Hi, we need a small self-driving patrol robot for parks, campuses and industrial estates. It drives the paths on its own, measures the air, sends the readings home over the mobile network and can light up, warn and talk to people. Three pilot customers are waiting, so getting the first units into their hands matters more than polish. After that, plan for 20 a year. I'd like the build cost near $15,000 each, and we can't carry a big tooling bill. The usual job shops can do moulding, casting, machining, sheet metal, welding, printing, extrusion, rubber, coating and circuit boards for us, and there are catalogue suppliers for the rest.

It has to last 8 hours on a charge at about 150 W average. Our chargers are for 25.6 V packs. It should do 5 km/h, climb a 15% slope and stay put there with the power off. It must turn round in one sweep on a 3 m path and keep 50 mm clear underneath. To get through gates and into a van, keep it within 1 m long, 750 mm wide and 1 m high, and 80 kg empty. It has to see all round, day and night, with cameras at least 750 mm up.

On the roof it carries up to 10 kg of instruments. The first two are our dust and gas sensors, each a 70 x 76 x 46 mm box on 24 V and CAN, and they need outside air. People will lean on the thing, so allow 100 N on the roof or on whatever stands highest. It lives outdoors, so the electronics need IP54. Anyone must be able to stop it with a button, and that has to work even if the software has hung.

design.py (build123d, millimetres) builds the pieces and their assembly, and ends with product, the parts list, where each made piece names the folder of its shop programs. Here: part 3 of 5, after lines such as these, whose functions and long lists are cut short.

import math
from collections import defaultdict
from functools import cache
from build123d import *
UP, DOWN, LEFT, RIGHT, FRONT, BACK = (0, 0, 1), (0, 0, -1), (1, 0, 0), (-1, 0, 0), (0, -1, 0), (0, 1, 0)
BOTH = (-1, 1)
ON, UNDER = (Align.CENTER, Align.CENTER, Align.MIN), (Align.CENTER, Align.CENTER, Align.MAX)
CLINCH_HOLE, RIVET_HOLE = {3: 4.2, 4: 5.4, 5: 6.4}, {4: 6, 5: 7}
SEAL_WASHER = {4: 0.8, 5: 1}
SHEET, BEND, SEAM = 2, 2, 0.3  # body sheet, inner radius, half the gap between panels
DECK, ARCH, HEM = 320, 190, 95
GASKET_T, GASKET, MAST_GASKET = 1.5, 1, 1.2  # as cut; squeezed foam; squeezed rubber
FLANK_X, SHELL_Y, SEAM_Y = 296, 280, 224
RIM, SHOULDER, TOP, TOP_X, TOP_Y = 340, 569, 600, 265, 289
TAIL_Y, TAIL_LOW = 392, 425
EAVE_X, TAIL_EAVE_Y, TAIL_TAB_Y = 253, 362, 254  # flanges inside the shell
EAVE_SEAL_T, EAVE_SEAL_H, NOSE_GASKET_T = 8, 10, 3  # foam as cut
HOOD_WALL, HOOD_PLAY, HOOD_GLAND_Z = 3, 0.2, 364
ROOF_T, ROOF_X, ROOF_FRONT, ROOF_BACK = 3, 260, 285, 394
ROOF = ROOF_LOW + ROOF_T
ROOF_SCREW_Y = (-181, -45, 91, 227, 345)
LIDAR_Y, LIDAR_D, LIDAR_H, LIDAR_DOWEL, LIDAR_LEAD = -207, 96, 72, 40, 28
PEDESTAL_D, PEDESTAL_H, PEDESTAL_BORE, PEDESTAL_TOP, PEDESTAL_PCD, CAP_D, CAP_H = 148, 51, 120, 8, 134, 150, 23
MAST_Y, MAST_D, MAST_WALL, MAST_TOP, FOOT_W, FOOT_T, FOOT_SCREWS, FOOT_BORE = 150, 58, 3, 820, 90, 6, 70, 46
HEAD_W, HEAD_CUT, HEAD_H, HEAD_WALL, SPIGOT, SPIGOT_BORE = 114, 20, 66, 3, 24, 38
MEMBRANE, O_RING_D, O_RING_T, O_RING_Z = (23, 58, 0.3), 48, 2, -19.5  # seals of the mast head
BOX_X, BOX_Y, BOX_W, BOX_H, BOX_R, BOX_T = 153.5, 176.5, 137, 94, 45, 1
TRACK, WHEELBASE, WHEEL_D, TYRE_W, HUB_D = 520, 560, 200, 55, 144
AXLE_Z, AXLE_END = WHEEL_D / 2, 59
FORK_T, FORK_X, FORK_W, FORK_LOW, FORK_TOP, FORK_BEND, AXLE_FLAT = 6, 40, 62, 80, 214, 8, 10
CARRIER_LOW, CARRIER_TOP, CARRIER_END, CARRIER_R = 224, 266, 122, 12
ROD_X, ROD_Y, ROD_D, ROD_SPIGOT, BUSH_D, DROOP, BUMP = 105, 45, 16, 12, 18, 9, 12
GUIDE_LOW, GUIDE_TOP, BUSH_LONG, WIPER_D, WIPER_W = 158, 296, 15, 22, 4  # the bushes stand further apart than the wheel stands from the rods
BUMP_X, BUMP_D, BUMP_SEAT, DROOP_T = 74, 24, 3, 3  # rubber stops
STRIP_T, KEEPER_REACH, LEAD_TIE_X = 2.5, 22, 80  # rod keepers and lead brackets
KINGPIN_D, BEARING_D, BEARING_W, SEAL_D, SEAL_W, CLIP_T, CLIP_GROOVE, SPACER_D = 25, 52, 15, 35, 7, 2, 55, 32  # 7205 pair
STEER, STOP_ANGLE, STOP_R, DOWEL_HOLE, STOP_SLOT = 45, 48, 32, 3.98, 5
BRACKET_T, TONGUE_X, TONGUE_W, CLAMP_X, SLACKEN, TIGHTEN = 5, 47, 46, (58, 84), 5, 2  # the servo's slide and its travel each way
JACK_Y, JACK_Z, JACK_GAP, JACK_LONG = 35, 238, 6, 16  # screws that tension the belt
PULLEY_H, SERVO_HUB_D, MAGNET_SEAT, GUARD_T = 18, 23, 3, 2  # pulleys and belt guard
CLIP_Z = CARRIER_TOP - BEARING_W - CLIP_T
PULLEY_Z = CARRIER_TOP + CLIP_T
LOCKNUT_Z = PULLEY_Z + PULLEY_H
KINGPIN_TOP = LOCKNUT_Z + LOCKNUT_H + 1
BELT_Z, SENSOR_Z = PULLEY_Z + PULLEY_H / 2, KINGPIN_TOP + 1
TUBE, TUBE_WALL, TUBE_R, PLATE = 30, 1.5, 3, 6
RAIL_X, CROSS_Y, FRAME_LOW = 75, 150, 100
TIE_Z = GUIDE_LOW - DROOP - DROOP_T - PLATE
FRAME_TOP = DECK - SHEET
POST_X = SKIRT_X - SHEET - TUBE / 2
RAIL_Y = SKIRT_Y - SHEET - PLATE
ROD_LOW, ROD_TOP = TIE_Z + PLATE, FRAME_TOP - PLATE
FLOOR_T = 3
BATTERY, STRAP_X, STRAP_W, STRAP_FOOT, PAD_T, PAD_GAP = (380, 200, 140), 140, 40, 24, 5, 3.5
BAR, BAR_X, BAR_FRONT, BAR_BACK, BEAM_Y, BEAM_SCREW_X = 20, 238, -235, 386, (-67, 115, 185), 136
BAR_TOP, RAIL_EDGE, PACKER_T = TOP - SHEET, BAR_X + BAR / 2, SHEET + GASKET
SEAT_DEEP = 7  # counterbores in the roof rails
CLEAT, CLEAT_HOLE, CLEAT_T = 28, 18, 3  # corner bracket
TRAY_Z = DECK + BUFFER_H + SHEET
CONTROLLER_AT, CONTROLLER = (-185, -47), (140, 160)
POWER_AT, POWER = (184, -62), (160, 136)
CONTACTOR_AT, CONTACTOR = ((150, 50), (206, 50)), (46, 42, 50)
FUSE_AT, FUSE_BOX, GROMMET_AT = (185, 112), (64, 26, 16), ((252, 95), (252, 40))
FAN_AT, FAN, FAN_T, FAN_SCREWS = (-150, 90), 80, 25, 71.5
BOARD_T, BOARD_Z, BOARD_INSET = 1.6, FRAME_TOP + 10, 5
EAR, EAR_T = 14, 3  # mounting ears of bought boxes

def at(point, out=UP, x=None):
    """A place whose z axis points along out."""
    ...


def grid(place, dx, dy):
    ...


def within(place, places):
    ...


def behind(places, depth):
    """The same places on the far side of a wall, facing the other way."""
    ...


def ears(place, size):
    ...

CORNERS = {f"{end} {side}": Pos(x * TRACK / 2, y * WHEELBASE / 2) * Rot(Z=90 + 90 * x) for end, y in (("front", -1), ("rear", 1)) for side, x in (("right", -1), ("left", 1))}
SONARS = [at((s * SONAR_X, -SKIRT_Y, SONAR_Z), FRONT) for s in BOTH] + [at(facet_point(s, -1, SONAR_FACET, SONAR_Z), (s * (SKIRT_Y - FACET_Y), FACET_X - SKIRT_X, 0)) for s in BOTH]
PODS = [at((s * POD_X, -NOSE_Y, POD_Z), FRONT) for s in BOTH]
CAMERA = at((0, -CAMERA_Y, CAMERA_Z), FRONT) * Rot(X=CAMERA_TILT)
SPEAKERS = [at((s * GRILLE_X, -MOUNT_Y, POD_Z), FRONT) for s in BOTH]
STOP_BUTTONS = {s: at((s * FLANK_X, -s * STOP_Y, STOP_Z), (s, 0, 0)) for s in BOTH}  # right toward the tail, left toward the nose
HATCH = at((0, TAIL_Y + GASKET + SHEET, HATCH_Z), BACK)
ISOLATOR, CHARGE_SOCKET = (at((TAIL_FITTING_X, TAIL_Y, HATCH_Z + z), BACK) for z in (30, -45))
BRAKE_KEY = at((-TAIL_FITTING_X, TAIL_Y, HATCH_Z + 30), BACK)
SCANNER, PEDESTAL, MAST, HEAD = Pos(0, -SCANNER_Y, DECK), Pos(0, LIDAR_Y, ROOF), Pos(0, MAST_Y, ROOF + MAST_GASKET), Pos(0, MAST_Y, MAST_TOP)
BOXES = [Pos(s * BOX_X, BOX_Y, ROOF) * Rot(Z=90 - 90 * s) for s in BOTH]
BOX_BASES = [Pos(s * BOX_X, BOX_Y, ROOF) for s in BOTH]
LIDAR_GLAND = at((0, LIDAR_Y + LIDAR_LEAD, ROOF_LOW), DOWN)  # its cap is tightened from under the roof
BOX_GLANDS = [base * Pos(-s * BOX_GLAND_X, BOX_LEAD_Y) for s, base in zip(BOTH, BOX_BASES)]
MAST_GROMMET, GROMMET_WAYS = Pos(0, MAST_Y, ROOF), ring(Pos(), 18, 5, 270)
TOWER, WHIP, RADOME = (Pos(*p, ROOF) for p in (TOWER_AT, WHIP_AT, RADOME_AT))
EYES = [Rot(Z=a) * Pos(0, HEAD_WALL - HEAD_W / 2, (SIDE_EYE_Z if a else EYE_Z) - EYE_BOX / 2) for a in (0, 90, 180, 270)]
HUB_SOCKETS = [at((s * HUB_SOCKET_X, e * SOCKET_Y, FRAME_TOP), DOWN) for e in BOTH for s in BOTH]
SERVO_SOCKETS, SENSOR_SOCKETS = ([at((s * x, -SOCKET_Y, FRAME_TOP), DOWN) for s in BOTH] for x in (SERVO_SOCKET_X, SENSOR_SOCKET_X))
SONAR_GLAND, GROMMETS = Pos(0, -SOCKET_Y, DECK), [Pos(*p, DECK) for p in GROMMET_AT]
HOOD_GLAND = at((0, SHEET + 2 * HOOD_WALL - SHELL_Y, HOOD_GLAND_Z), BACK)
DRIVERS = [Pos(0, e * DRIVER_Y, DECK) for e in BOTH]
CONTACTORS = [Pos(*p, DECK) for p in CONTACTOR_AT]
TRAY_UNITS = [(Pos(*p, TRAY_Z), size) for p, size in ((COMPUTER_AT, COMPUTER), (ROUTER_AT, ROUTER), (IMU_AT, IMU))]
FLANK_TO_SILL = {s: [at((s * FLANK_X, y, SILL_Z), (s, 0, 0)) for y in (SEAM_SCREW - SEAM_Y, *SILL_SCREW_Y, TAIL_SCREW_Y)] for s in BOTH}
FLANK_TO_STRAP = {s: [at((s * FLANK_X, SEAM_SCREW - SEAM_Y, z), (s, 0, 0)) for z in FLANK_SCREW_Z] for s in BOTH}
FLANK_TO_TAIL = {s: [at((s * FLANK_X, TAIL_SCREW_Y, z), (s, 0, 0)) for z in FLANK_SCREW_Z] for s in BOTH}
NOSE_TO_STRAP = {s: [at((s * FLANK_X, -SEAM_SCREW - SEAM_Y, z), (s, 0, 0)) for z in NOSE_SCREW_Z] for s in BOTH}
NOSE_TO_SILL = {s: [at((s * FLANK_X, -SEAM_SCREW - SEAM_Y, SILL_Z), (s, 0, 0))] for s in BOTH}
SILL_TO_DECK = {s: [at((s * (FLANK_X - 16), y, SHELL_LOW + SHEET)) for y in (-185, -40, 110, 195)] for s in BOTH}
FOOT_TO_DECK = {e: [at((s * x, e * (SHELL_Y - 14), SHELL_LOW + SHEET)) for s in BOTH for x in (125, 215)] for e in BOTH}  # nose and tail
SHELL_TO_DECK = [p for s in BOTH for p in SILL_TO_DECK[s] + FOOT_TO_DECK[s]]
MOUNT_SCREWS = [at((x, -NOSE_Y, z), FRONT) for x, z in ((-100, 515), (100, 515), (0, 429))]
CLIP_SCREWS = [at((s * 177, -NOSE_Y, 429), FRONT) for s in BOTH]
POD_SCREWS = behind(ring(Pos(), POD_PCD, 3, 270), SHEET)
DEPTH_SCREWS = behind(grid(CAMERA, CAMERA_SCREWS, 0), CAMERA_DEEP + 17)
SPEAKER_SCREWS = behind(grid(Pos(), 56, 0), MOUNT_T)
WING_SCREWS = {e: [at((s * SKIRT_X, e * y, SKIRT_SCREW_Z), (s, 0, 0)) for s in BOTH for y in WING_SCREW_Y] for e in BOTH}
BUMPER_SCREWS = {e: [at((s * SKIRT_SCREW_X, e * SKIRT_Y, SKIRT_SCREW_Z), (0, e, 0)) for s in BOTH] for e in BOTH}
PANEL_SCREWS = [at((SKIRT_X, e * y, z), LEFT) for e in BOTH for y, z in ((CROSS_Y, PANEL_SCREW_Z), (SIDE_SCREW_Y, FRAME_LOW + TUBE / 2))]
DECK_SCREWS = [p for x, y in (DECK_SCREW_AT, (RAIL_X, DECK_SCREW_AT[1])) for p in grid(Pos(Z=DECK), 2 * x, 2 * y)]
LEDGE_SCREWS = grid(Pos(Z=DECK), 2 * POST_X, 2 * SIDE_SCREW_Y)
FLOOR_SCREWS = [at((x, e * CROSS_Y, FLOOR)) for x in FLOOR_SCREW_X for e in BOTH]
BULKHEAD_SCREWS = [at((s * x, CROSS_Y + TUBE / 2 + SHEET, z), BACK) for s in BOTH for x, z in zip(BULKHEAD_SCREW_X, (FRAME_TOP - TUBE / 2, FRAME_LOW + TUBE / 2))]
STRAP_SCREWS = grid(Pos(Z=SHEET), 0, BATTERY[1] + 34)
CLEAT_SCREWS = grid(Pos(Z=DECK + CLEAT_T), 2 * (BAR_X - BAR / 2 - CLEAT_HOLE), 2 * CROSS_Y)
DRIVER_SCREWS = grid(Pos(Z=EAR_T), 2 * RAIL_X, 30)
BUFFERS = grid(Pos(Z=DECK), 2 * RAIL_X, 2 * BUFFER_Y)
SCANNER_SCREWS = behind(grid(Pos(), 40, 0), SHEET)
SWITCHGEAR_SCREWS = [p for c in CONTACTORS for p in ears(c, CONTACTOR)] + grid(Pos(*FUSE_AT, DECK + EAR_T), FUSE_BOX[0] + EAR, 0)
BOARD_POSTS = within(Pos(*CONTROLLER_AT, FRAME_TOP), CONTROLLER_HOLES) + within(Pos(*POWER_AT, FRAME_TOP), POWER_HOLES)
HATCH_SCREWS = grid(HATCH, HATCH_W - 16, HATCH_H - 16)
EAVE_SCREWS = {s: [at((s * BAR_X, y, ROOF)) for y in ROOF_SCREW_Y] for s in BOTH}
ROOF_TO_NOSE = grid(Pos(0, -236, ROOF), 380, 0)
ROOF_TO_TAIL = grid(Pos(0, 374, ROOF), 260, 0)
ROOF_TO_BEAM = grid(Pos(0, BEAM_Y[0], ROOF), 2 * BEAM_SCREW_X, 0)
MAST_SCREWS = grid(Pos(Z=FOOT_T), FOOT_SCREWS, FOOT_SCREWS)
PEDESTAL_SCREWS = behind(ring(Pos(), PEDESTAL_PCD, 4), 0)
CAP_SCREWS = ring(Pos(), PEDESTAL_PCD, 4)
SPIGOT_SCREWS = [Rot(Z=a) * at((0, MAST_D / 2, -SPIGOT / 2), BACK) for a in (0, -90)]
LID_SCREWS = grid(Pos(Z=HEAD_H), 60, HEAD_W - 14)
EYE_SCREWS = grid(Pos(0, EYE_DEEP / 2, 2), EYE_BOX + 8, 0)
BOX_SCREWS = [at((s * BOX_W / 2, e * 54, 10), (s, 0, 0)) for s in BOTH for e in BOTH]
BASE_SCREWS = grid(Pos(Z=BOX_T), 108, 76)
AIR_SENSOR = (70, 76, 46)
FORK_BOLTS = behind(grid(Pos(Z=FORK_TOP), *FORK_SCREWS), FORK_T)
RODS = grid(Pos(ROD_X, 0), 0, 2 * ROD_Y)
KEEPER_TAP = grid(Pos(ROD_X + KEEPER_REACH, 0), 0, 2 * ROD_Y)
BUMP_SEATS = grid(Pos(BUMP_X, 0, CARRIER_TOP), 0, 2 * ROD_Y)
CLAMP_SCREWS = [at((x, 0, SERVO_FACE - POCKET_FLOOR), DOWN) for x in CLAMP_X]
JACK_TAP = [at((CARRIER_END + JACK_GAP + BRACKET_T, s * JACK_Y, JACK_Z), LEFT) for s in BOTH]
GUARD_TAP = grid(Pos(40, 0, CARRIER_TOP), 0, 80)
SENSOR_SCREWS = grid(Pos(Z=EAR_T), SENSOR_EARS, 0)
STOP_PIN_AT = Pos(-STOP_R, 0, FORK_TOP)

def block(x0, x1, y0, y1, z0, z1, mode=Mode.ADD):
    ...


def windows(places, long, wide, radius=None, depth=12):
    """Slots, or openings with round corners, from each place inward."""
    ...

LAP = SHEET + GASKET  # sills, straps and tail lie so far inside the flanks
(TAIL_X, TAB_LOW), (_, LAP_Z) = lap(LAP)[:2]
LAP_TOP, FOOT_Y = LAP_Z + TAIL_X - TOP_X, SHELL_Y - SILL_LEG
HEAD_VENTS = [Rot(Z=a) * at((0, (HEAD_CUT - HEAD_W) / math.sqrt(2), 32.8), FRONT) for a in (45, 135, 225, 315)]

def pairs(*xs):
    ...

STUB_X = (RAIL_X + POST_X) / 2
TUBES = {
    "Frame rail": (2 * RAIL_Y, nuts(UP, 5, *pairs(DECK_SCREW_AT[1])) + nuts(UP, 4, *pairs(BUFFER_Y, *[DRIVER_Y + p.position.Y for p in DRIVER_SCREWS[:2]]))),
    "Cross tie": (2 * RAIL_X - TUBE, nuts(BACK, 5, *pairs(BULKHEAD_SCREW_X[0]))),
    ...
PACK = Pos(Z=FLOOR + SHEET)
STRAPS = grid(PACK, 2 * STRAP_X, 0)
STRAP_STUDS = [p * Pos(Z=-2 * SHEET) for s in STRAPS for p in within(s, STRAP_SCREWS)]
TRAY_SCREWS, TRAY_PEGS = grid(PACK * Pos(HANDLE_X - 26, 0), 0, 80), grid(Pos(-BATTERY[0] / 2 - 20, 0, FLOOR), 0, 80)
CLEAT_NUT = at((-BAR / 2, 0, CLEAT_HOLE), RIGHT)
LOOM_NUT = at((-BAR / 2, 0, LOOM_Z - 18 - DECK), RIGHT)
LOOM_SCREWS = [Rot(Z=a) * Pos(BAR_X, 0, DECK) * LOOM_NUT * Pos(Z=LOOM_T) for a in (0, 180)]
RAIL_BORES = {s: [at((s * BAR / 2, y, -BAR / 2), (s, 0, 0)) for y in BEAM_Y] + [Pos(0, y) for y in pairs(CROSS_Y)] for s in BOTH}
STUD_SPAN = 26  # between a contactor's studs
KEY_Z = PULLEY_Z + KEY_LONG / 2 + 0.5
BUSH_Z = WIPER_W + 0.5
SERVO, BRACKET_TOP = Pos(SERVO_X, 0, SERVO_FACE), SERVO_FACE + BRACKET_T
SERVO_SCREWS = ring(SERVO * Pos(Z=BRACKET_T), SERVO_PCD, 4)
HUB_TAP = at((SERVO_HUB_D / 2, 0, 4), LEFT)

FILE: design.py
@cache
def make_battery():
    with BuildPart() as battery:
        Box(*BATTERY, align=ON)
        fillet(battery.edges().filter_by(Axis.Z), 8)
        fillet(battery.edges().group_by(Axis.Z)[0], 2)
        block(BATTERY[0] / 2, BATTERY[0] / 2 + 26, -55, 55, 10, 50)  # its three sockets face up
        windows([at((s * BATTERY[0] / 2, 0, BATTERY[2] - 30), (s, 0, 0)) for s in BOTH], 100, 26, 6, 20)  # grips
    return battery.part


# Order of assembly. Each step places its copies and says on which body they ride.
# Screws in metal threads go in with medium threadlocker, which is not listed as a join
PLACES, BODIES, JOINS = defaultdict(list), defaultdict(list, frame=[]), []
JOINTS, STOPS, COUPLES, SPRINGS, DRIVES, WHEELS = [], [], [], [], [], []


def point(place, *p):
    return [round(v, 3) for v in (place * Pos(*p)).position]


def way(place, direction=UP):
    return [round(v, 5) for v in (place * Pos(*direction)).position - place.position]


def join(kind, copies, *others):
    JOINS.extend([a, b, kind] for a in copies for b in others)


class Bench:
    """Steps that build one sub-assembly, in its own frame."""

    def __init__(self, origin=Pos(), body="frame"):
        self.origin, self.body, self.steps = origin, body, []

    def copy(self, name, place, body=None):
        PLACES[name].append(self.origin * place)
        BODIES[body or self.body].append(f"{name}-{len(PLACES[name])}")
        return f"{name}-{len(PLACES[name])}"

    def step(self, copies, source=UP, travel=80, **more):
        self.steps.append({"put": copies, **({"from": way(self.origin, source), "travel": travel} if self.steps and not more else more)})
        return copies

    def put(self, name, place=Pos(), source=None, travel=80, body=None, **more):
        return self.step([self.copy(name, place, body)], source or way(place), travel, **more)[0]

    def fit(self, name, places, travel=50, body=None, sign=1):
        """Screws, nuts and the like, each along its own axis."""
        lots = defaultdict(list)
        for place in places:
            lots[tuple(way(place, (0, 0, sign)))].append(self.copy(name, place, body))
        return [copy for source, copies in lots.items() for copy in self.step(copies, source, travel)]

    def unit(self, names, place, travel=80):
        return self.step([self.copy(name, place) for name in names], way(place), travel)

    def clinch(self, size, screws, depth, sheet):
        join("press", self.fit(f"Clinch nut M{size}", behind(screws, depth), 6), sheet)

    def insert(self, size, screws, depth, piece):
        join("press", self.fit(f"Insert M{size}", [p * Pos(Z=-depth) for p in screws], 10), piece)  # knurled, and melted in

    def sealed(self, size, long, places):
        self.fit(f"Sealing washer M{size}", places)
        self.fit(f"Button screw M{size}x{long}", [p * Pos(Z=SEAL_WASHER[size]) for p in places])

    def slot_nuts(self, size, spots, out, along):
        """Slid in from the end of a profile."""
        self.step([self.copy(f"Slot nut M{size}", at(spot, out, along)) for spot in spots], along, 600)

    def mount(self, name, bench, source=UP, travel=300, **more):
        first = not self.steps
        self.steps.append({"group": name, "steps": bench.steps})
        self.steps.append({"put": [f"@{name}"]}) if first else self.step([f"@{name}"], source, travel, **more)


def welded_frame():
    bench, turns = Bench(), (Rot(Z=180), Pos())
    low, high = FRAME_LOW + TUBE / 2, FRAME_TOP - TUBE / 2
    rails = [bench.put("Frame rail", Pos(-RAIL_X, 0, high) * Rot(Z=90))]
    ties = [bench.put("Cross tie", turn * Pos(0, CROSS_Y, high)) for turn in turns]
    rails.append(bench.put("Frame rail", Pos(RAIL_X, 0, high) * Rot(Z=90)))
    join("weld", ties, *rails)
    posts = {}
    for s, rail in zip(BOTH, rails):
        for e in BOTH:
            stub = bench.put("Cross stub", Pos(s * STUB_X, e * CROSS_Y, high) * Rot(Z=90 - 90 * s))
            posts[s, e] = bench.put("Frame post", at((s * POST_X, e * CROSS_Y, (low + high) / 2), (s, 0, 0), UP))
            join("weld", [stub], rail, posts[s, e])
        for z, out in ((high, UP), (low, (s, 0, 0))):
            join("weld", [bench.put("Side tube", at((s * POST_X, 0, z), out, BACK))], posts[s, -1], posts[s, 1])
    plates = {}
    for e, turn, end in zip(BOTH, turns, ("front", "rear")):
        join("weld", [bench.put("Floor tube", turn * Pos(0, CROSS_Y, low), DOWN)], posts[-1, e], posts[1, e])
        join("weld", [bench.put("Bumper bar", at((0, e * (RAIL_Y + PLATE), high), (0, e, 0), (-e, 0, 0)))], *rails)
        hangers = []
        for s, rail, side in zip(BOTH, rails, ("right", "left")):
            hangers.append(bench.put("Hanger", at((s * RAIL_X, e * WHEELBASE / 2, ROD_LOW + TUBES["Hanger"][0] / 2), (-s, 0, 0), UP), DOWN))
            plates[end, side] = bench.put("Corner plate", CORNERS[f"{end} {side}"] * Pos(Z=FRAME_TOP))
            join("weld", [hangers[-1], plates[end, side]], rail)
        join("weld", hangers, bench.put("Tie plate", Pos(0, e * WHEELBASE / 2, TIE_Z), DOWN))  # welded over jig posts; the rods' holes are then reamed in line
    for name, (_, holes) in TUBES.items():  # set after coating
        for k, tube in enumerate(PLACES[name], 1):
            for size in RIVET_HOLE:
                join("crimp", bench.fit(f"Rivet nut M{size}", [tube * place for place, m in holes if m == size], 40), f"{name}-{k}")  # pulled up with a rivet tool
    return bench

def sensor_place(corner):
    """Over the kingpin, its lead toward the rear."""
    return Pos(CORNERS[corner].position) * Pos(Z=SENSOR_Z)


def steering(bench, corner, carrier):
    fork, drive, origin = f"{corner} fork", f"{corner} servo shaft", bench.origin
    bench.put("Circlip", Pos(Z=CLIP_Z))

    def bearing(z, source):
        outer, inner = bench.step([bench.copy("Bearing outer ring", Pos(Z=z)), bench.copy("Bearing inner ring", Pos(Z=z), fork)], source)
        join("press", [outer], carrier)
        return inner

    lower = bearing(CLIP_Z - BEARING_W, DOWN)
    join("press", [bench.put("Shaft seal", Pos(Z=CARRIER_LOW), DOWN)], carrier)
    shaft = Bench(origin, fork)
    kingpin = shaft.put("Kingpin")
    join("press", [shaft.put("Dowel pin", STOP_PIN_AT * Pos(Z=2)), lower], kingpin)
    bench.mount(f"{corner} kingpin", shaft, DOWN, 100)  # a sleeve backs the inner ring from above
    bench.put("Bearing spacer", Pos(Z=CLIP_Z), body=fork)
    bearing(CLIP_Z + CLIP_T, UP)
    bench.put("Bearing spacer", Pos(Z=CARRIER_TOP), body=fork)
    join("press", [bench.put("Parallel key", at((KINGPIN_D / 2 - 4, 0, KEY_Z), LEFT, UP), travel=120, body=fork)], kingpin)
    large = bench.put("Kingpin pulley", Pos(Z=PULLEY_Z), body=fork)
    bench.put("Locknut", Pos(Z=LOCKNUT_Z), body=fork)  # tightened on a solid stack
    join("glue", [bench.put("Encoder magnet", Pos(Z=KINGPIN_TOP - MAGNET_SEAT), body=fork)], kingpin)
    slide = Bench(origin, bench.body)
    slide.put("Servo bracket")
    servo = slide.step([slide.copy("Steering motor", SERVO), slide.copy("Steering motor shaft", SERVO, drive)], DOWN)
    slide.fit("Button screw M4x12", SERVO_SCREWS)
    bench.mount(f"{corner} servo", slide, LEFT, 100)
    looped = Bench(origin, drive)  # the belt goes on slack, together with the flanged pulley; it runs, but is listed with the carrier
    small = looped.put("Servo pulley", SERVO * Pos(Z=BRACKET_T))
    belt = looped.put("Steering belt", Pos(Z=BELT_Z), body=bench.body, path=[way(origin, (100, 0, 0)), [0, 0, 30]])
    bench.mount(f"{corner} belt", looped)
    bench.put("Set screw", SERVO * Pos(1, 0, BRACKET_T) * HUB_TAP, body=drive)
    bench.fit(f"Button screw M5x{JACK_LONG}", [p * Pos(Z=JACK_LONG - JACK_GAP - BRACKET_T) for p in JACK_TAP])  # to 130 N in each run of the belt: more overloads the gear motor's bearings
    bench.fit("Washer M5", CLAMP_SCREWS)
    bench.fit("Button screw M5x12", [p * Pos(Z=1) for p in CLAMP_SCREWS])
    cover = Bench(origin, bench.body)
    cover.insert(3, within(Pos(Z=SENSOR_Z), SENSOR_SCREWS), EAR_T, cover.put("Belt guard"))
    cover.put("Angle sensor", origin.inverse() * sensor_place(corner))
    cover.fit("Button screw M3x8", within(Pos(Z=SENSOR_Z), SENSOR_SCREWS))
    bench.mount(f"{corner} guard", cover)
    bench.fit("Button screw M4x8", [p * Pos(Z=GUARD_T) for p in GUARD_TAP])
    JOINTS.append({"name": f"{corner} steering", "type": "hinge", "on": bench.body, "moves": fork, "at": point(origin, 0, 0, CLIP_Z), "axis": UP, "range": [-STEER, STEER]})  # the controller's limit; the pin stops it a little beyond
    JOINTS.append({"name": f"{corner} servo", "type": "hinge", "on": bench.body, "moves": drive, "at": point(origin * SERVO), "axis": UP})
    COUPLES.append({"follows": f"{corner} servo", "drive": f"{corner} steering", "between": [small, large], "belt": belt})
    DRIVES.append({"joint": f"{corner} steering", "by": servo, "rated": 10, "peak": 15, "speed": 90})
    return fork


def wheel_module(corner):
    origin, end = CORNERS[corner], corner.split()[0].capitalize()
    bench, wheel = Bench(origin, f"{corner} carrier"), f"{corner} wheel"
    carrier = bench.put(f"{end} carrier")
    tubes = bench.fit("Guide tube", within(Pos(Z=GUIDE_LOW), RODS), 90, sign=-1)
    join("press", tubes, carrier)
    for rod, tube in zip(RODS, tubes):
        mouths = [rod * Pos(Z=GUIDE_TOP), *behind([rod], -GUIDE_LOW)]
        join("press", bench.fit("Guide bush", [p * Pos(Z=-BUSH_Z - BUSH_LONG) for p in mouths]), tube)
        join("press", bench.fit("Rod wiper", mouths), tube)
    if end == "Front":
        fork = steering(bench, corner, carrier)
    else:
        fork = bench.body
        bench.put("Fork spacer", source=DOWN)
    halves = Bench(origin, fork)
    join("weld", [halves.put("Fork half")], halves.put("Fork half", Rot(Z=180), RIGHT))  # butt weld from both sides, ground flush
    bench.mount(f"{corner} fork", halves, DOWN, 80)
    bench.fit("Button screw M6x14" if end == "Front" else "Button screw M6x30", FORK_BOLTS, body=fork)
    hub = at((0, 0, AXLE_Z), LEFT, BACK)
    motor = [bench.copy(f"{end} hub stator", hub, fork), bench.copy(f"{end} hub rotor", hub, wheel), bench.copy(f"{end} tyre", hub, wheel)]
    inside = [bench.copy(f"{end} hub bearing", hub * Pos(Z=z), wheel) for z in (-30, 19)] + [bench.copy("Parking brake", hub, fork)]
    bench.step(motor + inside, DOWN, 160)
    seats = [at((s * FORK_X, 0, AXLE_Z), (s, 0, 0)) for s in BOTH]
    bench.fit("Axle washer", seats[:1], 30, fork)
    bench.fit("Axle nut", [seats[0] * Pos(Z=STRIP_T)], 30, fork)
    inner = Bench(origin, fork)
    inner.put("Lead bracket")
    inner.put("Axle nut", seats[1] * Pos(Z=STRIP_T), UP)
    bench.mount(f"{corner} lead bracket", inner, LEFT, 30)  # the nut pushes the bracket along the flats
    join("glue", bench.fit("Bump stop", [p * Pos(Z=-BUMP_SEAT) for p in BUMP_SEATS]), carrier)
    for rod in RODS:
        spring = bench.put("Coil spring", rod * Pos(Z=CARRIER_TOP), body="frame")
        SPRINGS.append({"copy": spring, "from": ["frame", point(origin * rod, 0, 0, ROD_TOP)], "to": [bench.body, point(origin * rod, 0, 0, CARRIER_TOP)]})
    JOINTS.insert(0, {"name": f"{corner} springing", "type": "slide", "on": "frame", "moves": bench.body, "at": point(origin, ROD_X, 0, CLIP_Z), "axis": UP, "range": [-DROOP, BUMP]})
    JOINTS.append({"name": wheel, "type": "hinge", "on": fork, "moves": wheel, "at": point(origin * hub), "axis": LEFT})
    DRIVES.append({"joint": wheel, "by": motor[:2], "rated": 7, "peak": 15, "speed": 960, "brake": True})
    WHEELS.append([wheel, motor[2]])
    return bench


def hang_module(line, corner, k):
    """The module slides in from the side, and its two rods go up through it."""
    origin, tie = CORNERS[corner], f"Tie plate-{(k + 1) // 2}"
    pads = line.step([line.copy("Droop stop", origin * rod * Pos(Z=ROD_LOW)) for rod in RODS], way(origin, RIGHT), 200)
    join("glue", pads, tie)
    line.mount(f"{corner} module", wheel_module(corner), way(origin, RIGHT), 260)
    line.fit("Guide rod", within(origin * Pos(Z=TIE_Z), RODS), 230, sign=-1)
    line.fit("Rod keeper", within(origin * Pos(Z=TIE_Z), KEEPER_TAP), sign=-1)
    line.fit("Button screw M6x8", behind(within(origin, KEEPER_TAP), STRIP_T - TIE_Z))
    STOPS.append({"joint": f"{corner} springing", "at": -DROOP, "between": [f"Guide tube-{2 * k}", pads[-1]]})
    STOPS.append({"joint": f"{corner} springing", "at": BUMP, "between": [f"Bump stop-{2 * k}", f"Corner plate-{k}"]})


def battery_drawer():
    bench = Bench()
    tray = bench.put("Battery tray")
    join("press", bench.fit("Clinch stud M5", STRAP_STUDS, 15, sign=-1), tray)
    bench.put("Battery", PACK)
    for k, place in enumerate(STRAPS, 1):
        strap = Bench(place)
        join("glue", [strap.put("Battery strap")], strap.put("Battery pad", Pos(Z=BATTERY[2]), DOWN, 160))
        bench.mount(f"battery strap {k}", strap)
        bench.fit("Nut M5", within(place, STRAP_SCREWS))
    return bench


def fitted_deck():
    bench = Bench()
    deck = bench.put("Deck")
    bench.clinch(5, WING_SCREWS[-1] + WING_SCREWS[1], 2 * SHEET, deck)
    bench.clinch(4, SHELL_TO_DECK, 2 * SHEET + GASKET, deck)
    bench.clinch(4, SWITCHGEAR_SCREWS, EAR_T + SHEET, deck)
    bench.clinch(4, grid(Pos(*FAN_AT, DECK), FAN_SCREWS, FAN_SCREWS), SHEET, deck)
    join("press", bench.fit("Board standoff", BOARD_POSTS, 15, sign=-1), deck)
    bench.fit("Hub socket", HUB_SOCKETS)
    bench.fit("Panel nut M20", behind(HUB_SOCKETS, SHEET))
    bench.fit("Servo socket", SERVO_SOCKETS)
    bench.fit("Sensor socket", SENSOR_SOCKETS)
    bench.put("Signal cable gland", SONAR_GLAND)
    bench.fit("Panel nut M16", behind([*SERVO_SOCKETS, *SENSOR_SOCKETS, SONAR_GLAND], SHEET))
    join("snap", bench.fit("Grommet", GROMMETS), deck)
    bench.put("Fan", Pos(*FAN_AT, DECK))
    bench.fit("Button screw M4x30", grid(Pos(*FAN_AT, DECK + FAN_T), FAN_SCREWS, FAN_SCREWS))
    join("glue", [bench.put("Air filter", Pos(*FAN_AT, FRAME_TOP), DOWN)], deck)
    bench.put("Chin scanner", SCANNER)
    bench.fit("Button screw M3x8", within(SCANNER, SCANNER_SCREWS))
    return bench


def electronics(bench):
    for place in DRIVERS:
        bench.put("Wheel driver", place)
        bench.fit("Button screw M4x16", within(place, DRIVER_SCREWS))
    bench.fit("Contactor", CONTACTORS)
    bench.put("Main fuse", Pos(*FUSE_AT, DECK))
    bench.fit("Button screw M4x8", SWITCHGEAR_SCREWS)
    bench.put("Contactor link", Pos((CONTACTORS[0].position + CONTACTORS[1].position) / 2) * Pos(Z=CONTACTOR[2]))
    bench.put("Controller board", Pos(*CONTROLLER_AT, BOARD_Z))
    bench.put("Power board", Pos(*POWER_AT, BOARD_Z))
    bench.fit("Button screw M3x8", [p * Pos(Z=BOARD_Z + BOARD_T - FRAME_TOP) for p in BOARD_POSTS])
    bench.fit("Nut M5", [c * Pos(s * e * STUD_SPAN / 2, 0, CONTACTOR[2] + under) for c, s in zip(CONTACTORS, BOTH) for e, under in zip(BOTH, (SHEET, 1))])  # on the link, and on the ring terminals
    bench.fit("Rubber buffer", BUFFERS)
    tray = Bench()
    screws = [p for unit in TRAY_UNITS for p in ears(*unit)]
    tray.clinch(4, screws, EAR_T + SHEET, tray.put("Electronics tray"))
    bench.mount("tray", tray)
    bench.fit("Button screw M4x6", [p * Pos(Z=TRAY_Z - DECK) for p in BUFFERS])
    for name, (place, _) in zip(("Computer", "Router", "Inertial unit"), TRAY_UNITS):
        bench.put(name, place, travel=150)
    bench.fit("Button screw M4x8", screws)


def upper_frame():
    bench = Bench()
    for s, side in zip(BOTH, ("Right", "Left")):
        rail = Pos(s * BAR_X, 0, BAR_TOP)
        bench.put(f"{side} roof rail", rail, (s, 0, 0))
        for k, y in enumerate(BEAM_Y * (s < 0), 1):
            beam, (size, x) = Bench(Pos(0, y, BAR_TOP)), (4, BEAM_SCREW_X) if y < 0 else (5, FOOT_SCREWS / 2)
            beam.put("Roof beam")
            beam.slot_nuts(size, [(a, 0, 0) for a in pairs(x)], UP, LEFT)
            bench.mount(f"beam {k}", beam)
        for y, end in zip(pairs(CROSS_Y), ("front", "rear")):
            upright = Bench(Pos(s * BAR_X, y, DECK) * Rot(Z=90 - 90 * s))
            upright.put("Upright")
            for size, place in ((5, CLEAT_NUT), (4, LOOM_NUT)):
                upright.slot_nuts(size, [place.position], RIGHT, UP)
            upright.put("Corner bracket", Pos(X=-BAR / 2), RIGHT)
            upright.put("Black screw M5x8", CLEAT_NUT * Pos(Z=CLEAT_T))
            bench.mount(f"{side} {end} upright", upright, DOWN)
        bench.slot_nuts(4, [(s * BAR_X, y, BAR_TOP) for y in ROOF_SCREW_Y], UP, BACK)
        bench.fit("Button screw M5x25", [rail * p * Pos(Z=-SEAT_DEEP) for p in RAIL_BORES[s]])
    return bench


def nose_section():
    bench = Bench()
    nose = bench.put("Nose")
    for s, side in zip(BOTH, ("Right", "Left")):
        join("weld", [bench.put(f"{side} nose cheek", source=(s, 0, 0))], nose)  # TIG corner seams, ground flush
        join("weld", [bench.put("Rim return", Pos(X=(s - 1) * (FLANK_X - SHEET / 2)), (s, 0, 0))], nose)
    bench.clinch(4, ROOF_TO_NOSE, ROOF - TOP + SHEET, nose)
    for s, side, place in zip(BOTH, ("Right", "Left"), PODS):
        strap, seam = Bench(), Pos(Y=-SEAM_Y) * Rot(Z=90 - 90 * s)
        sheet = strap.put("Seam strap", seam)
        strap.clinch(4, FLANK_TO_STRAP[s] + NOSE_TO_STRAP[s], LAP + SHEET, sheet)
        join("glue", [strap.put("Seam gasket", seam, (s, 0, 1))], sheet)  # self-adhesive, as are all the foam gaskets
        bench.mount(f"{side} strap", strap, BACK, 80)
        bench.fit("Button screw M4x8", NOSE_TO_STRAP[s])
        pod = Bench(place)
        shell = pod.put("Lamp pod")
        pod.insert(3, POD_SCREWS, SHEET, shell)
        join("glue", [pod.put("Headlamp", source=DOWN)], shell)  # bedded in sealant
        bench.mount(f"{side} pod", pod, FRONT, 60)
        join("glue", [shell], nose)  # a ring of sealant outside its screws
        bench.fit("Button screw M3x8", within(place, POD_SCREWS))
    join("glue", [bench.put("Nose gasket", source=BACK, travel=160)], nose)
    holder = Bench()
    holder.insert(4, MOUNT_SCREWS, SHEET, holder.put("Camera mount"))
    holder.unit(["Depth camera", "Depth camera glass"], CAMERA)
    holder.fit("Button screw M3x20", DEPTH_SCREWS)
    holder.fit("Loudspeaker", SPEAKERS)
    holder.fit("Button screw M3x8", [p for s in SPEAKERS for p in within(s, SPEAKER_SCREWS)])
    bench.mount("camera", holder, way(CAMERA, DOWN), 100)
    bench.fit("Button screw M4x8", MOUNT_SCREWS)
    bench.fit("Cable clip", NOSE_CLIPS)
    bench.fit("Button screw M4x10", CLIP_SCREWS)
    bench.fit("Nut M4", behind(CLIP_SCREWS, SHEET + 2))
    join("glue", [bench.put("Chin hood", source=BACK, travel=160)], nose)
    return bench


def tail_section():
    bench = Bench()
    tail = bench.put("Tail")
    cheeks = [bench.put(f"{side} tail cheek", source=(s, 0, 0)) for s, side in zip(BOTH, ("Right", "Left"))]
    join("weld", cheeks, tail)
    for s, cheek in zip(BOTH, cheeks):
        bench.clinch(4, FLANK_TO_TAIL[s], LAP + SHEET, cheek)
        slope = at((s * TOP_X, SHELL_Y, LAP_TOP), (1, 0, s), (s, 0, -1))
        join("glue", [bench.put("Shoulder gasket", slope * Pos(Z=s * GASKET_T / 2), (s, 0, 1))], cheek)
        join("glue", [bench.put("Corner gasket", at((0, TAIL_Y - SHEET - EAVE_SEAL_T / 2, 0), UP, (s, 0, 0)), FRONT)], tail)
    bench.clinch(4, HATCH_SCREWS, 2 * SHEET + GASKET, tail)
    bench.clinch(4, ROOF_TO_TAIL, ROOF - TOP + SHEET, tail)
    bench.put("Isolator", ISOLATOR, FRONT, 160)
    bench.put("Charging socket", CHARGE_SOCKET)
    bench.put("Brake key switch", BRAKE_KEY)
    bench.fit("Panel nut M22", [ISOLATOR, *behind([CHARGE_SOCKET, BRAKE_KEY], SHEET)])
    return bench


def flank_section(s, side):
    bench, button = Bench(), STOP_BUTTONS[s]
    bench.put(f"{side} flank")
    bench.unit(["Stop button collar", "Stop button head"], button)
    bench.fit("Panel nut M22", behind([button], SHEET))
    bench.put("Stop button contacts", button, (-s, 0, 0))
    return bench


def roof_section():
    bench = Bench()
    roof = bench.put("Roof")
    for base in BOX_BASES:
        bench.clinch(4, within(base, BASE_SCREWS), BOX_T + ROOF_T, roof)
        bench.clinch(4, ears(base, AIR_SENSOR), EAR_T + ROOF_T, roof)
    bench.put("Signal cable gland", LIDAR_GLAND)
    bench.fit("Sensor cable gland", BOX_GLANDS)
    bench.fit("Panel nut M16", behind([LIDAR_GLAND, *BOX_GLANDS], ROOF_T))
    turret = Bench(PEDESTAL)
    pedestal, top = turret.put("Lidar pedestal"), Pos(Z=PEDESTAL_H)
    join("press", turret.fit("Dowel pin", grid(top * Pos(Z=-PEDESTAL_TOP), 2 * LIDAR_DOWEL, 0)), pedestal)
    turret.unit(["Lidar base", "Lidar window", "Lidar top"], top)
    turret.fit("Lidar screw", behind([top], PEDESTAL_TOP), 70)
    turret.put("Pedestal cap", top)
    turret.fit("Countersunk screw M4x30", within(top * Pos(Z=CAP_H), CAP_SCREWS))
    bench.mount("lidar", turret, travel=40)
    bench.sealed(5, 12, [PEDESTAL * p * Pos(Z=ROOF_T) for p in PEDESTAL_SCREWS])
    for base, place, sensor in zip(BOX_BASES, BOXES, ("Dust sensor", "Gas sensor")):
        foot = Bench(base)
        foot.clinch(3, BOX_SCREWS, 2 * BOX_T, foot.put("Housing base"))
        bench.mount(f"{sensor} base", foot, travel=140)
        bench.put(sensor, base * Pos(Z=BOX_T))
        bench.fit("Button screw M4x8", within(base, BASE_SCREWS))
        bench.fit("Button screw M4x10", ears(base * Pos(Z=BOX_T), AIR_SENSOR))
        hood = Bench(place)
        wrap = hood.put("Housing wrap")
        join("weld", [hood.put("Housing top plate", Pos(-14, 0, BOX_H))], wrap)  # spot welds
        join("weld", [hood.put("Housing end", Pos(Y=e * (BOX_W - BOX_T) / 2), (0, e, 0)) for e in BOTH], wrap)
        bench.mount(f"{sensor} housing", hood, travel=140)
        bench.fit("Button screw M3x8", within(base, BOX_SCREWS), 20)
    bench.put("Satellite aerial", RADOME)
    bench.put("Whip aerial", WHIP)
    bench.unit(["Signal tower base", "Signal tower lens"], TOWER)
    bench.fit("Panel nut M16", behind([RADOME, WHIP, TOWER], ROOF_T))
    join("glue", [bench.put("Roof gasket", source=DOWN)], roof)
    return bench


def mast_head():
    bench = Bench(HEAD)
    head = bench.put("Mast head")
    bench.insert(3, [p for eye in EYES for p in within(eye, EYE_SCREWS)], 2, head)
    bench.insert(3, LID_SCREWS, HEAD_WALL + GASKET, head)
    bench.insert(4, SPIGOT_SCREWS, MAST_WALL + 0.5, head)
    bench.put("Mast O-ring", Pos(Z=O_RING_Z), DOWN, 20)
    join("glue", [bench.put("Vent membrane", place, UP) for place in behind(HEAD_VENTS, HEAD_WALL)], head)  # self-adhesive
    for eye in EYES:
        join("glue", [bench.put("Thermal camera", eye, path=[way(eye, (0, 12, 0)), [0, 0, HEAD_H]])], head)  # the lens is bedded in sealant
        bench.fit("Button screw M3x8", within(eye, EYE_SCREWS))
    return bench


def head_lid():
    bench = Bench(HEAD * Pos(Z=HEAD_H))
    lid = bench.put("Head lid")
    join("glue", [bench.put("Microphone array")], lid)  # bedded in sealant
    bench.fit("Button screw M3x8", behind(grid(Pos(), 36, 0), HEAD_WALL))
    join("glue", [bench.put("Lid gasket", Pos(Z=-HEAD_WALL - GASKET_T), DOWN)], lid)
    return bench


NOSE_CLIPS = [at(point(p, 0, 0, -SHEET), BACK, UP) for p in CLIP_SCREWS]


def robot():
    line = Bench()
    line.mount("frame", welded_frame())
    floor = Bench()
    floor.clinch(5, [p * Pos(Z=-SHEET) for p in TRAY_SCREWS] + TRAY_PEGS, FLOOR_T, floor.put("Floor pan"))
    line.mount("floor", floor, path=[[0, 0, 4], [0, 620, 0]])
    line.fit("Button screw M5x16", FLOOR_SCREWS)
    line.fit("Shoulder screw M5", TRAY_PEGS)
    line.mount("battery", battery_drawer(), LEFT, 560)  # the bay is vented and drained; the pack itself is sealed
    line.fit("Button screw M5x10", TRAY_SCREWS)
    for turn in (Rot(Z=180), Pos()):
        line.put("Bulkhead", turn, DOWN, 240)
        line.fit("Button screw M5x12", within(turn, BULKHEAD_SCREWS), 20)
    for k, corner in enumerate(CORNERS, 1):
        hang_module(line, corner, k)
    line.mount("deck", fitted_deck(), travel=60)
    line.fit("Black screw M5x12", DECK_SCREWS)
    electronics(line)
    skirt = Bench()
    skirt.put("Front skirt")
    skirt.fit("Sonar", SONARS)
    skirt.fit("Panel nut M18", behind(SONARS, SHEET), 25)
    line.mount("front skirt", skirt, FRONT)
    line.put("Rear skirt", source=BACK, travel=300)
    line.fit("Black screw M5x8", [p for e in BOTH for p in WING_SCREWS[e] + BUMPER_SCREWS[e]])
    join("glue", [line.put("Shell gasket")], "Deck-1")
    for s, side in zip(BOTH, ("Right", "Left")):
        sill = Bench()
        sill.clinch(4, FLANK_TO_SILL[s] + NOSE_TO_SILL[s], LAP + SHEET, sill.put(f"{side} sill"))
        line.mount(f"{side} sill", sill)
        line.fit("Button screw M4x8", SILL_TO_DECK[s])
    line.mount("upper frame", upper_frame())
    line.fit("Button screw M5x16", CLEAT_SCREWS)
    for y in pairs(CROSS_Y):
        line.put("Loom bar", Pos(Y=y), path=[[0, 0, 260]])
        line.fit("Button screw M4x8", within(Pos(Y=y), LOOM_SCREWS), 20)
    line.mount("tail", tail_section(), path=[[0, 40, 0], [0, 0, 4], [0, 200, 0]])
    line.fit("Button screw M4x8", FOOT_TO_DECK[1])
    for s, side in zip(BOTH, ("Right", "Left")):
        join("glue", [line.put("Flank gasket", Pos(X=(s - 1) * (TAIL_X + GASKET_T / 2)), (s, 0, 0))], f"{side} sill-1")
    line.mount("nose", nose_section(), path=[[0, -20, 0], [0, 0, 300]])
    line.step([line.copy("Button screw M4x8", p) for p in FOOT_TO_DECK[-1]], path=[[0, 0, 15], [0, 70, 0], [0, 0, 320]])
    line.fit("Button screw M4x8", NOSE_TO_SILL[-1] + NOSE_TO_SILL[1])
    line.put("Split cable gland", HOOD_GLAND, path=[[0, 80, 0], [0, 0, 300]])
    line.put("Panel nut M20", *behind([HOOD_GLAND], HOOD_WALL), path=[[0, -30, 0], [0, 0, -27], [360, 0, 0]])  # in under the chin
    line.fit("Black screw M5x12", LEDGE_SCREWS)
    line.fit("Beam packer", [Pos(0, y, BAR_TOP) for y in BEAM_Y])
    line.fit("Eave packer", grid(Pos(), 2 * BAR_X, 0))
    for s, side in zip(BOTH, ("Right", "Left")):
        join("glue", [line.put("Eave seal", Pos(X=s * (RAIL_EDGE + EAVE_SEAL_T / 2)))], f"{side} roof rail-1")
    line.mount("roof", roof_section(), travel=60)
    line.sealed(4, 12, EAVE_SCREWS[-1] + EAVE_SCREWS[1] + ROOF_TO_BEAM)
    line.sealed(4, 10, ROOF_TO_NOSE + ROOF_TO_TAIL)
    line.put("Mast gasket", MAST * Pos(Z=-MAST_GASKET))
    mast = Bench()
    join("weld", [mast.put("Mast foot", MAST)], mast.put("Mast tube", HEAD))
    line.mount("mast", mast)
    line.sealed(5, 20, within(MAST, MAST_SCREWS))
    line.mount("head", mast_head(), travel=100)
    line.fit("Button screw M4x10", within(HEAD, SPIGOT_SCREWS))
    line.mount("head lid", head_lid(), travel=30)
    line.fit("Countersunk screw M3x8", within(HEAD, LID_SCREWS))
    join("snap", [line.put("Mast grommet", MAST_GROMMET, DOWN, 40)], "Roof-1")
    hatch = Bench(HATCH)
    join("glue", [hatch.put("Service panel")], hatch.put("Panel gasket", source=DOWN), hatch.put("Rain cowl", Rot(Z=180)))
    fan = hatch.put("Fan", *behind([Pos()], SHEET))
    hatch.fit("Button screw M4x35", grid(Pos(), FAN_SCREWS, FAN_SCREWS))
    hatch.fit("Nut M4", behind(grid(Pos(), FAN_SCREWS, FAN_SCREWS), SHEET + FAN_T))
    join("glue", [hatch.put("Air filter", Pos(Z=-SHEET - FAN_T), DOWN)], fan)
    line.mount("service panel", hatch, BACK, 80)
    line.fit("Button screw M4x8", HATCH_SCREWS)
    off = {s: [[s * (ROOF_X - EAVE_X + SEAM), 0, 0], [0, 0, 5], [s * 100, 0, 0]] for s in BOTH}  # out from under the roof's edge, over the ledge screws and away
    for s, side in zip(BOTH, ("Right", "Left")):
        line.mount(f"{side.lower()} flank", flank_section(s, side), path=off[s])  # the flanks go on last: behind them lie all plugs, and the left one bares the fuses
    line.fit("Button screw M4x8", [p for s in BOTH for p in FLANK_TO_SILL[s] + FLANK_TO_STRAP[s] + FLANK_TO_TAIL[s]])
    for turn in (Rot(Z=180), Pos()):
        line.put("Side panel", turn, way(turn, LEFT))
        line.fit("Black screw M5x12", within(turn, PANEL_SCREWS))
    return line.steps


# Wiring
# Battery rail, 25.6 V, 40 A with every motor at its nameplate and 65 A at peak torque: battery, 70 A main fuse, isolator, power board. From there, each behind a fuse:
#   computer 2.4 A (lidar and chin scanner by PoE; cameras, microphones and inertial unit by USB; loudspeakers), router 0.3 A,
#   controller 2.5 A (brakes, headlamps, signal tower, fans, air sensors, contactor coils, sonars, steering angle sensors).
# Drive rail, 35 A and 60 A peak, behind two contactors in series: two wheel drivers, each 15 A and 25 A peak behind 30 A,
#   and the controller's two steering bridges, each 2.8 A and 4.5 A peak behind 5 A. A resistor precharges it, and a diode returns braking current to the battery rail.
# One contact of each stop button, in series, feeds one contactor's coil. The contactors' auxiliary contacts in series give RUN, which enables drivers and bridges and feeds the four brakes:
#   a stop takes the torque off and closes the brakes without any firmware. The key on the tail lifts the brakes for pushing; with a flat battery, the releases in the axle ends do.
# The charger feeds the pack's own port, so the isolator may be off. Its plug's pilot pin closes the charge relay and breaks PERMIT: the socket is dead without it, the drives with it.
CAN = ["CANH", "CANL", "GND"]
CONTROLLER_PINS = {
    "J1": ["+24V", "VM_R", "VM_L", "PERMIT", "GND", "GND"], "J2": ["MA_R", "MB_R"], "J3": ["MA_L", "MB_L"],
    "J4": ["FEED_R", "ANGLE1_R", "GND", "ANGLE2_R"], "J5": ["FEED_L", "ANGLE1_L", "GND", "ANGLE2_L"],
    "J6": ["PERMIT", "STOP1", "PERMIT", "STOP2"], "J7": ["STOP1", "COIL1", "+24V", "AUX", "STOP2", "COIL2", "AUX", "RUN"], "J8": ["+24V", "LAMP_R"], "J9": ["+24V", "LAMP_L"],
    "J10": ["+24V", "RED", "AMBER", "GREEN"], "J11": ["+24V", "FAN"], "J12": ["+24V", "FAN"], "J13": [*CAN, "RUN"], "J14": [*CAN, "RUN"], "J15": CAN, "J16": ["+24V", *CAN], "J17": ["+24V", *CAN],
    "J18": [net for k in range(1, 5) for net in ("+3V3", f"ECHO{k}", "GND")], "J20": CAN, "J21": 2 * ["LIFT", "BRAKE"], "J22": 2 * ["LIFT", "BRAKE"], "J23": ["+24V", "LIFT", "BRAKE", "GND"]}
COLOURS = ("brown", "white", "blue", "black", "red", "grey", "yellow", "green", "violet", "orange", "pink", "white")
# Free lengths between plugs and holds
CUT = {
    "Battery": [295, 430],
    "Isolator feed": [420],
    "Battery rail": [245, 265],
    "Contactor feed": [73],
    "Drive rail": [200],
    "Charging": [220, 245],
    "Charge port": [505],
    "Front driver supply": [265],
    "Rear driver supply": [290, 140],
    "Controller supply": [210, 100, 165],
    "Computer supply": [335],
    "Router supply": [250],
    "CAN battery": [250, 80, 495],
    "Hub motor front right": [21, 365],
    "Hub motor front left": [21, 365],
    "Hub motor rear right": [21, 285],
    "Hub motor rear left": [21, 285],
    "Front hubs": [125, 125, 85, 150, 140],
    "Rear hubs": [125, 125, 85, 150, 215],
    "Steering motor right": [155],
    "Steering motor socket right": [170],
    "Steering angle right": [20, 215],
    "Steering angle socket right": [140],
    "Steering motor left": [155],
    "Steering motor socket left": [190, 105, 170],
    "Steering angle left": [20, 215],
    "Steering angle socket left": [180, 95, 95, 190],
    "CAN front": [220],
    "CAN rear": [190, 150],
    "CAN computer": [245],
    "Stop button": [195, 205],
    "Brake key": [250, 255],
    "Contactor coils": [270, 115, 185, 225, 480],
    "Sonars": [230, 195, 205, 205, 130, 245, 130, 245],
    "Deck fan": [100],
    "Tail fan": [210, 330],
    "Headlamp right": [125, 275, 125],
    "Headlamp left": [120, 280, 200, 125],
    "Loudspeakers": [170, 205, 110, 250],
    "Depth camera": [360],
    "Chin scanner": [58, 305],
    "Inertial unit": [215],
    "Router link": [160],
    "Lidar": [70, 250],
    "Satellite aerial": [230],
    "Whip aerial": [290],
    "Signal tower": [210, 260],
    "Dust sensor": [210, 265, 95],
    "Gas sensor": [325, 92, 175, 95],
    "Mast lead 1": [290, 185],
    "Mast lead 2": [275, 180],
    "Mast lead 3": [275, 175],
    "Mast lead 4": [275, 165],
    "Mast lead 5": [280, 160]}
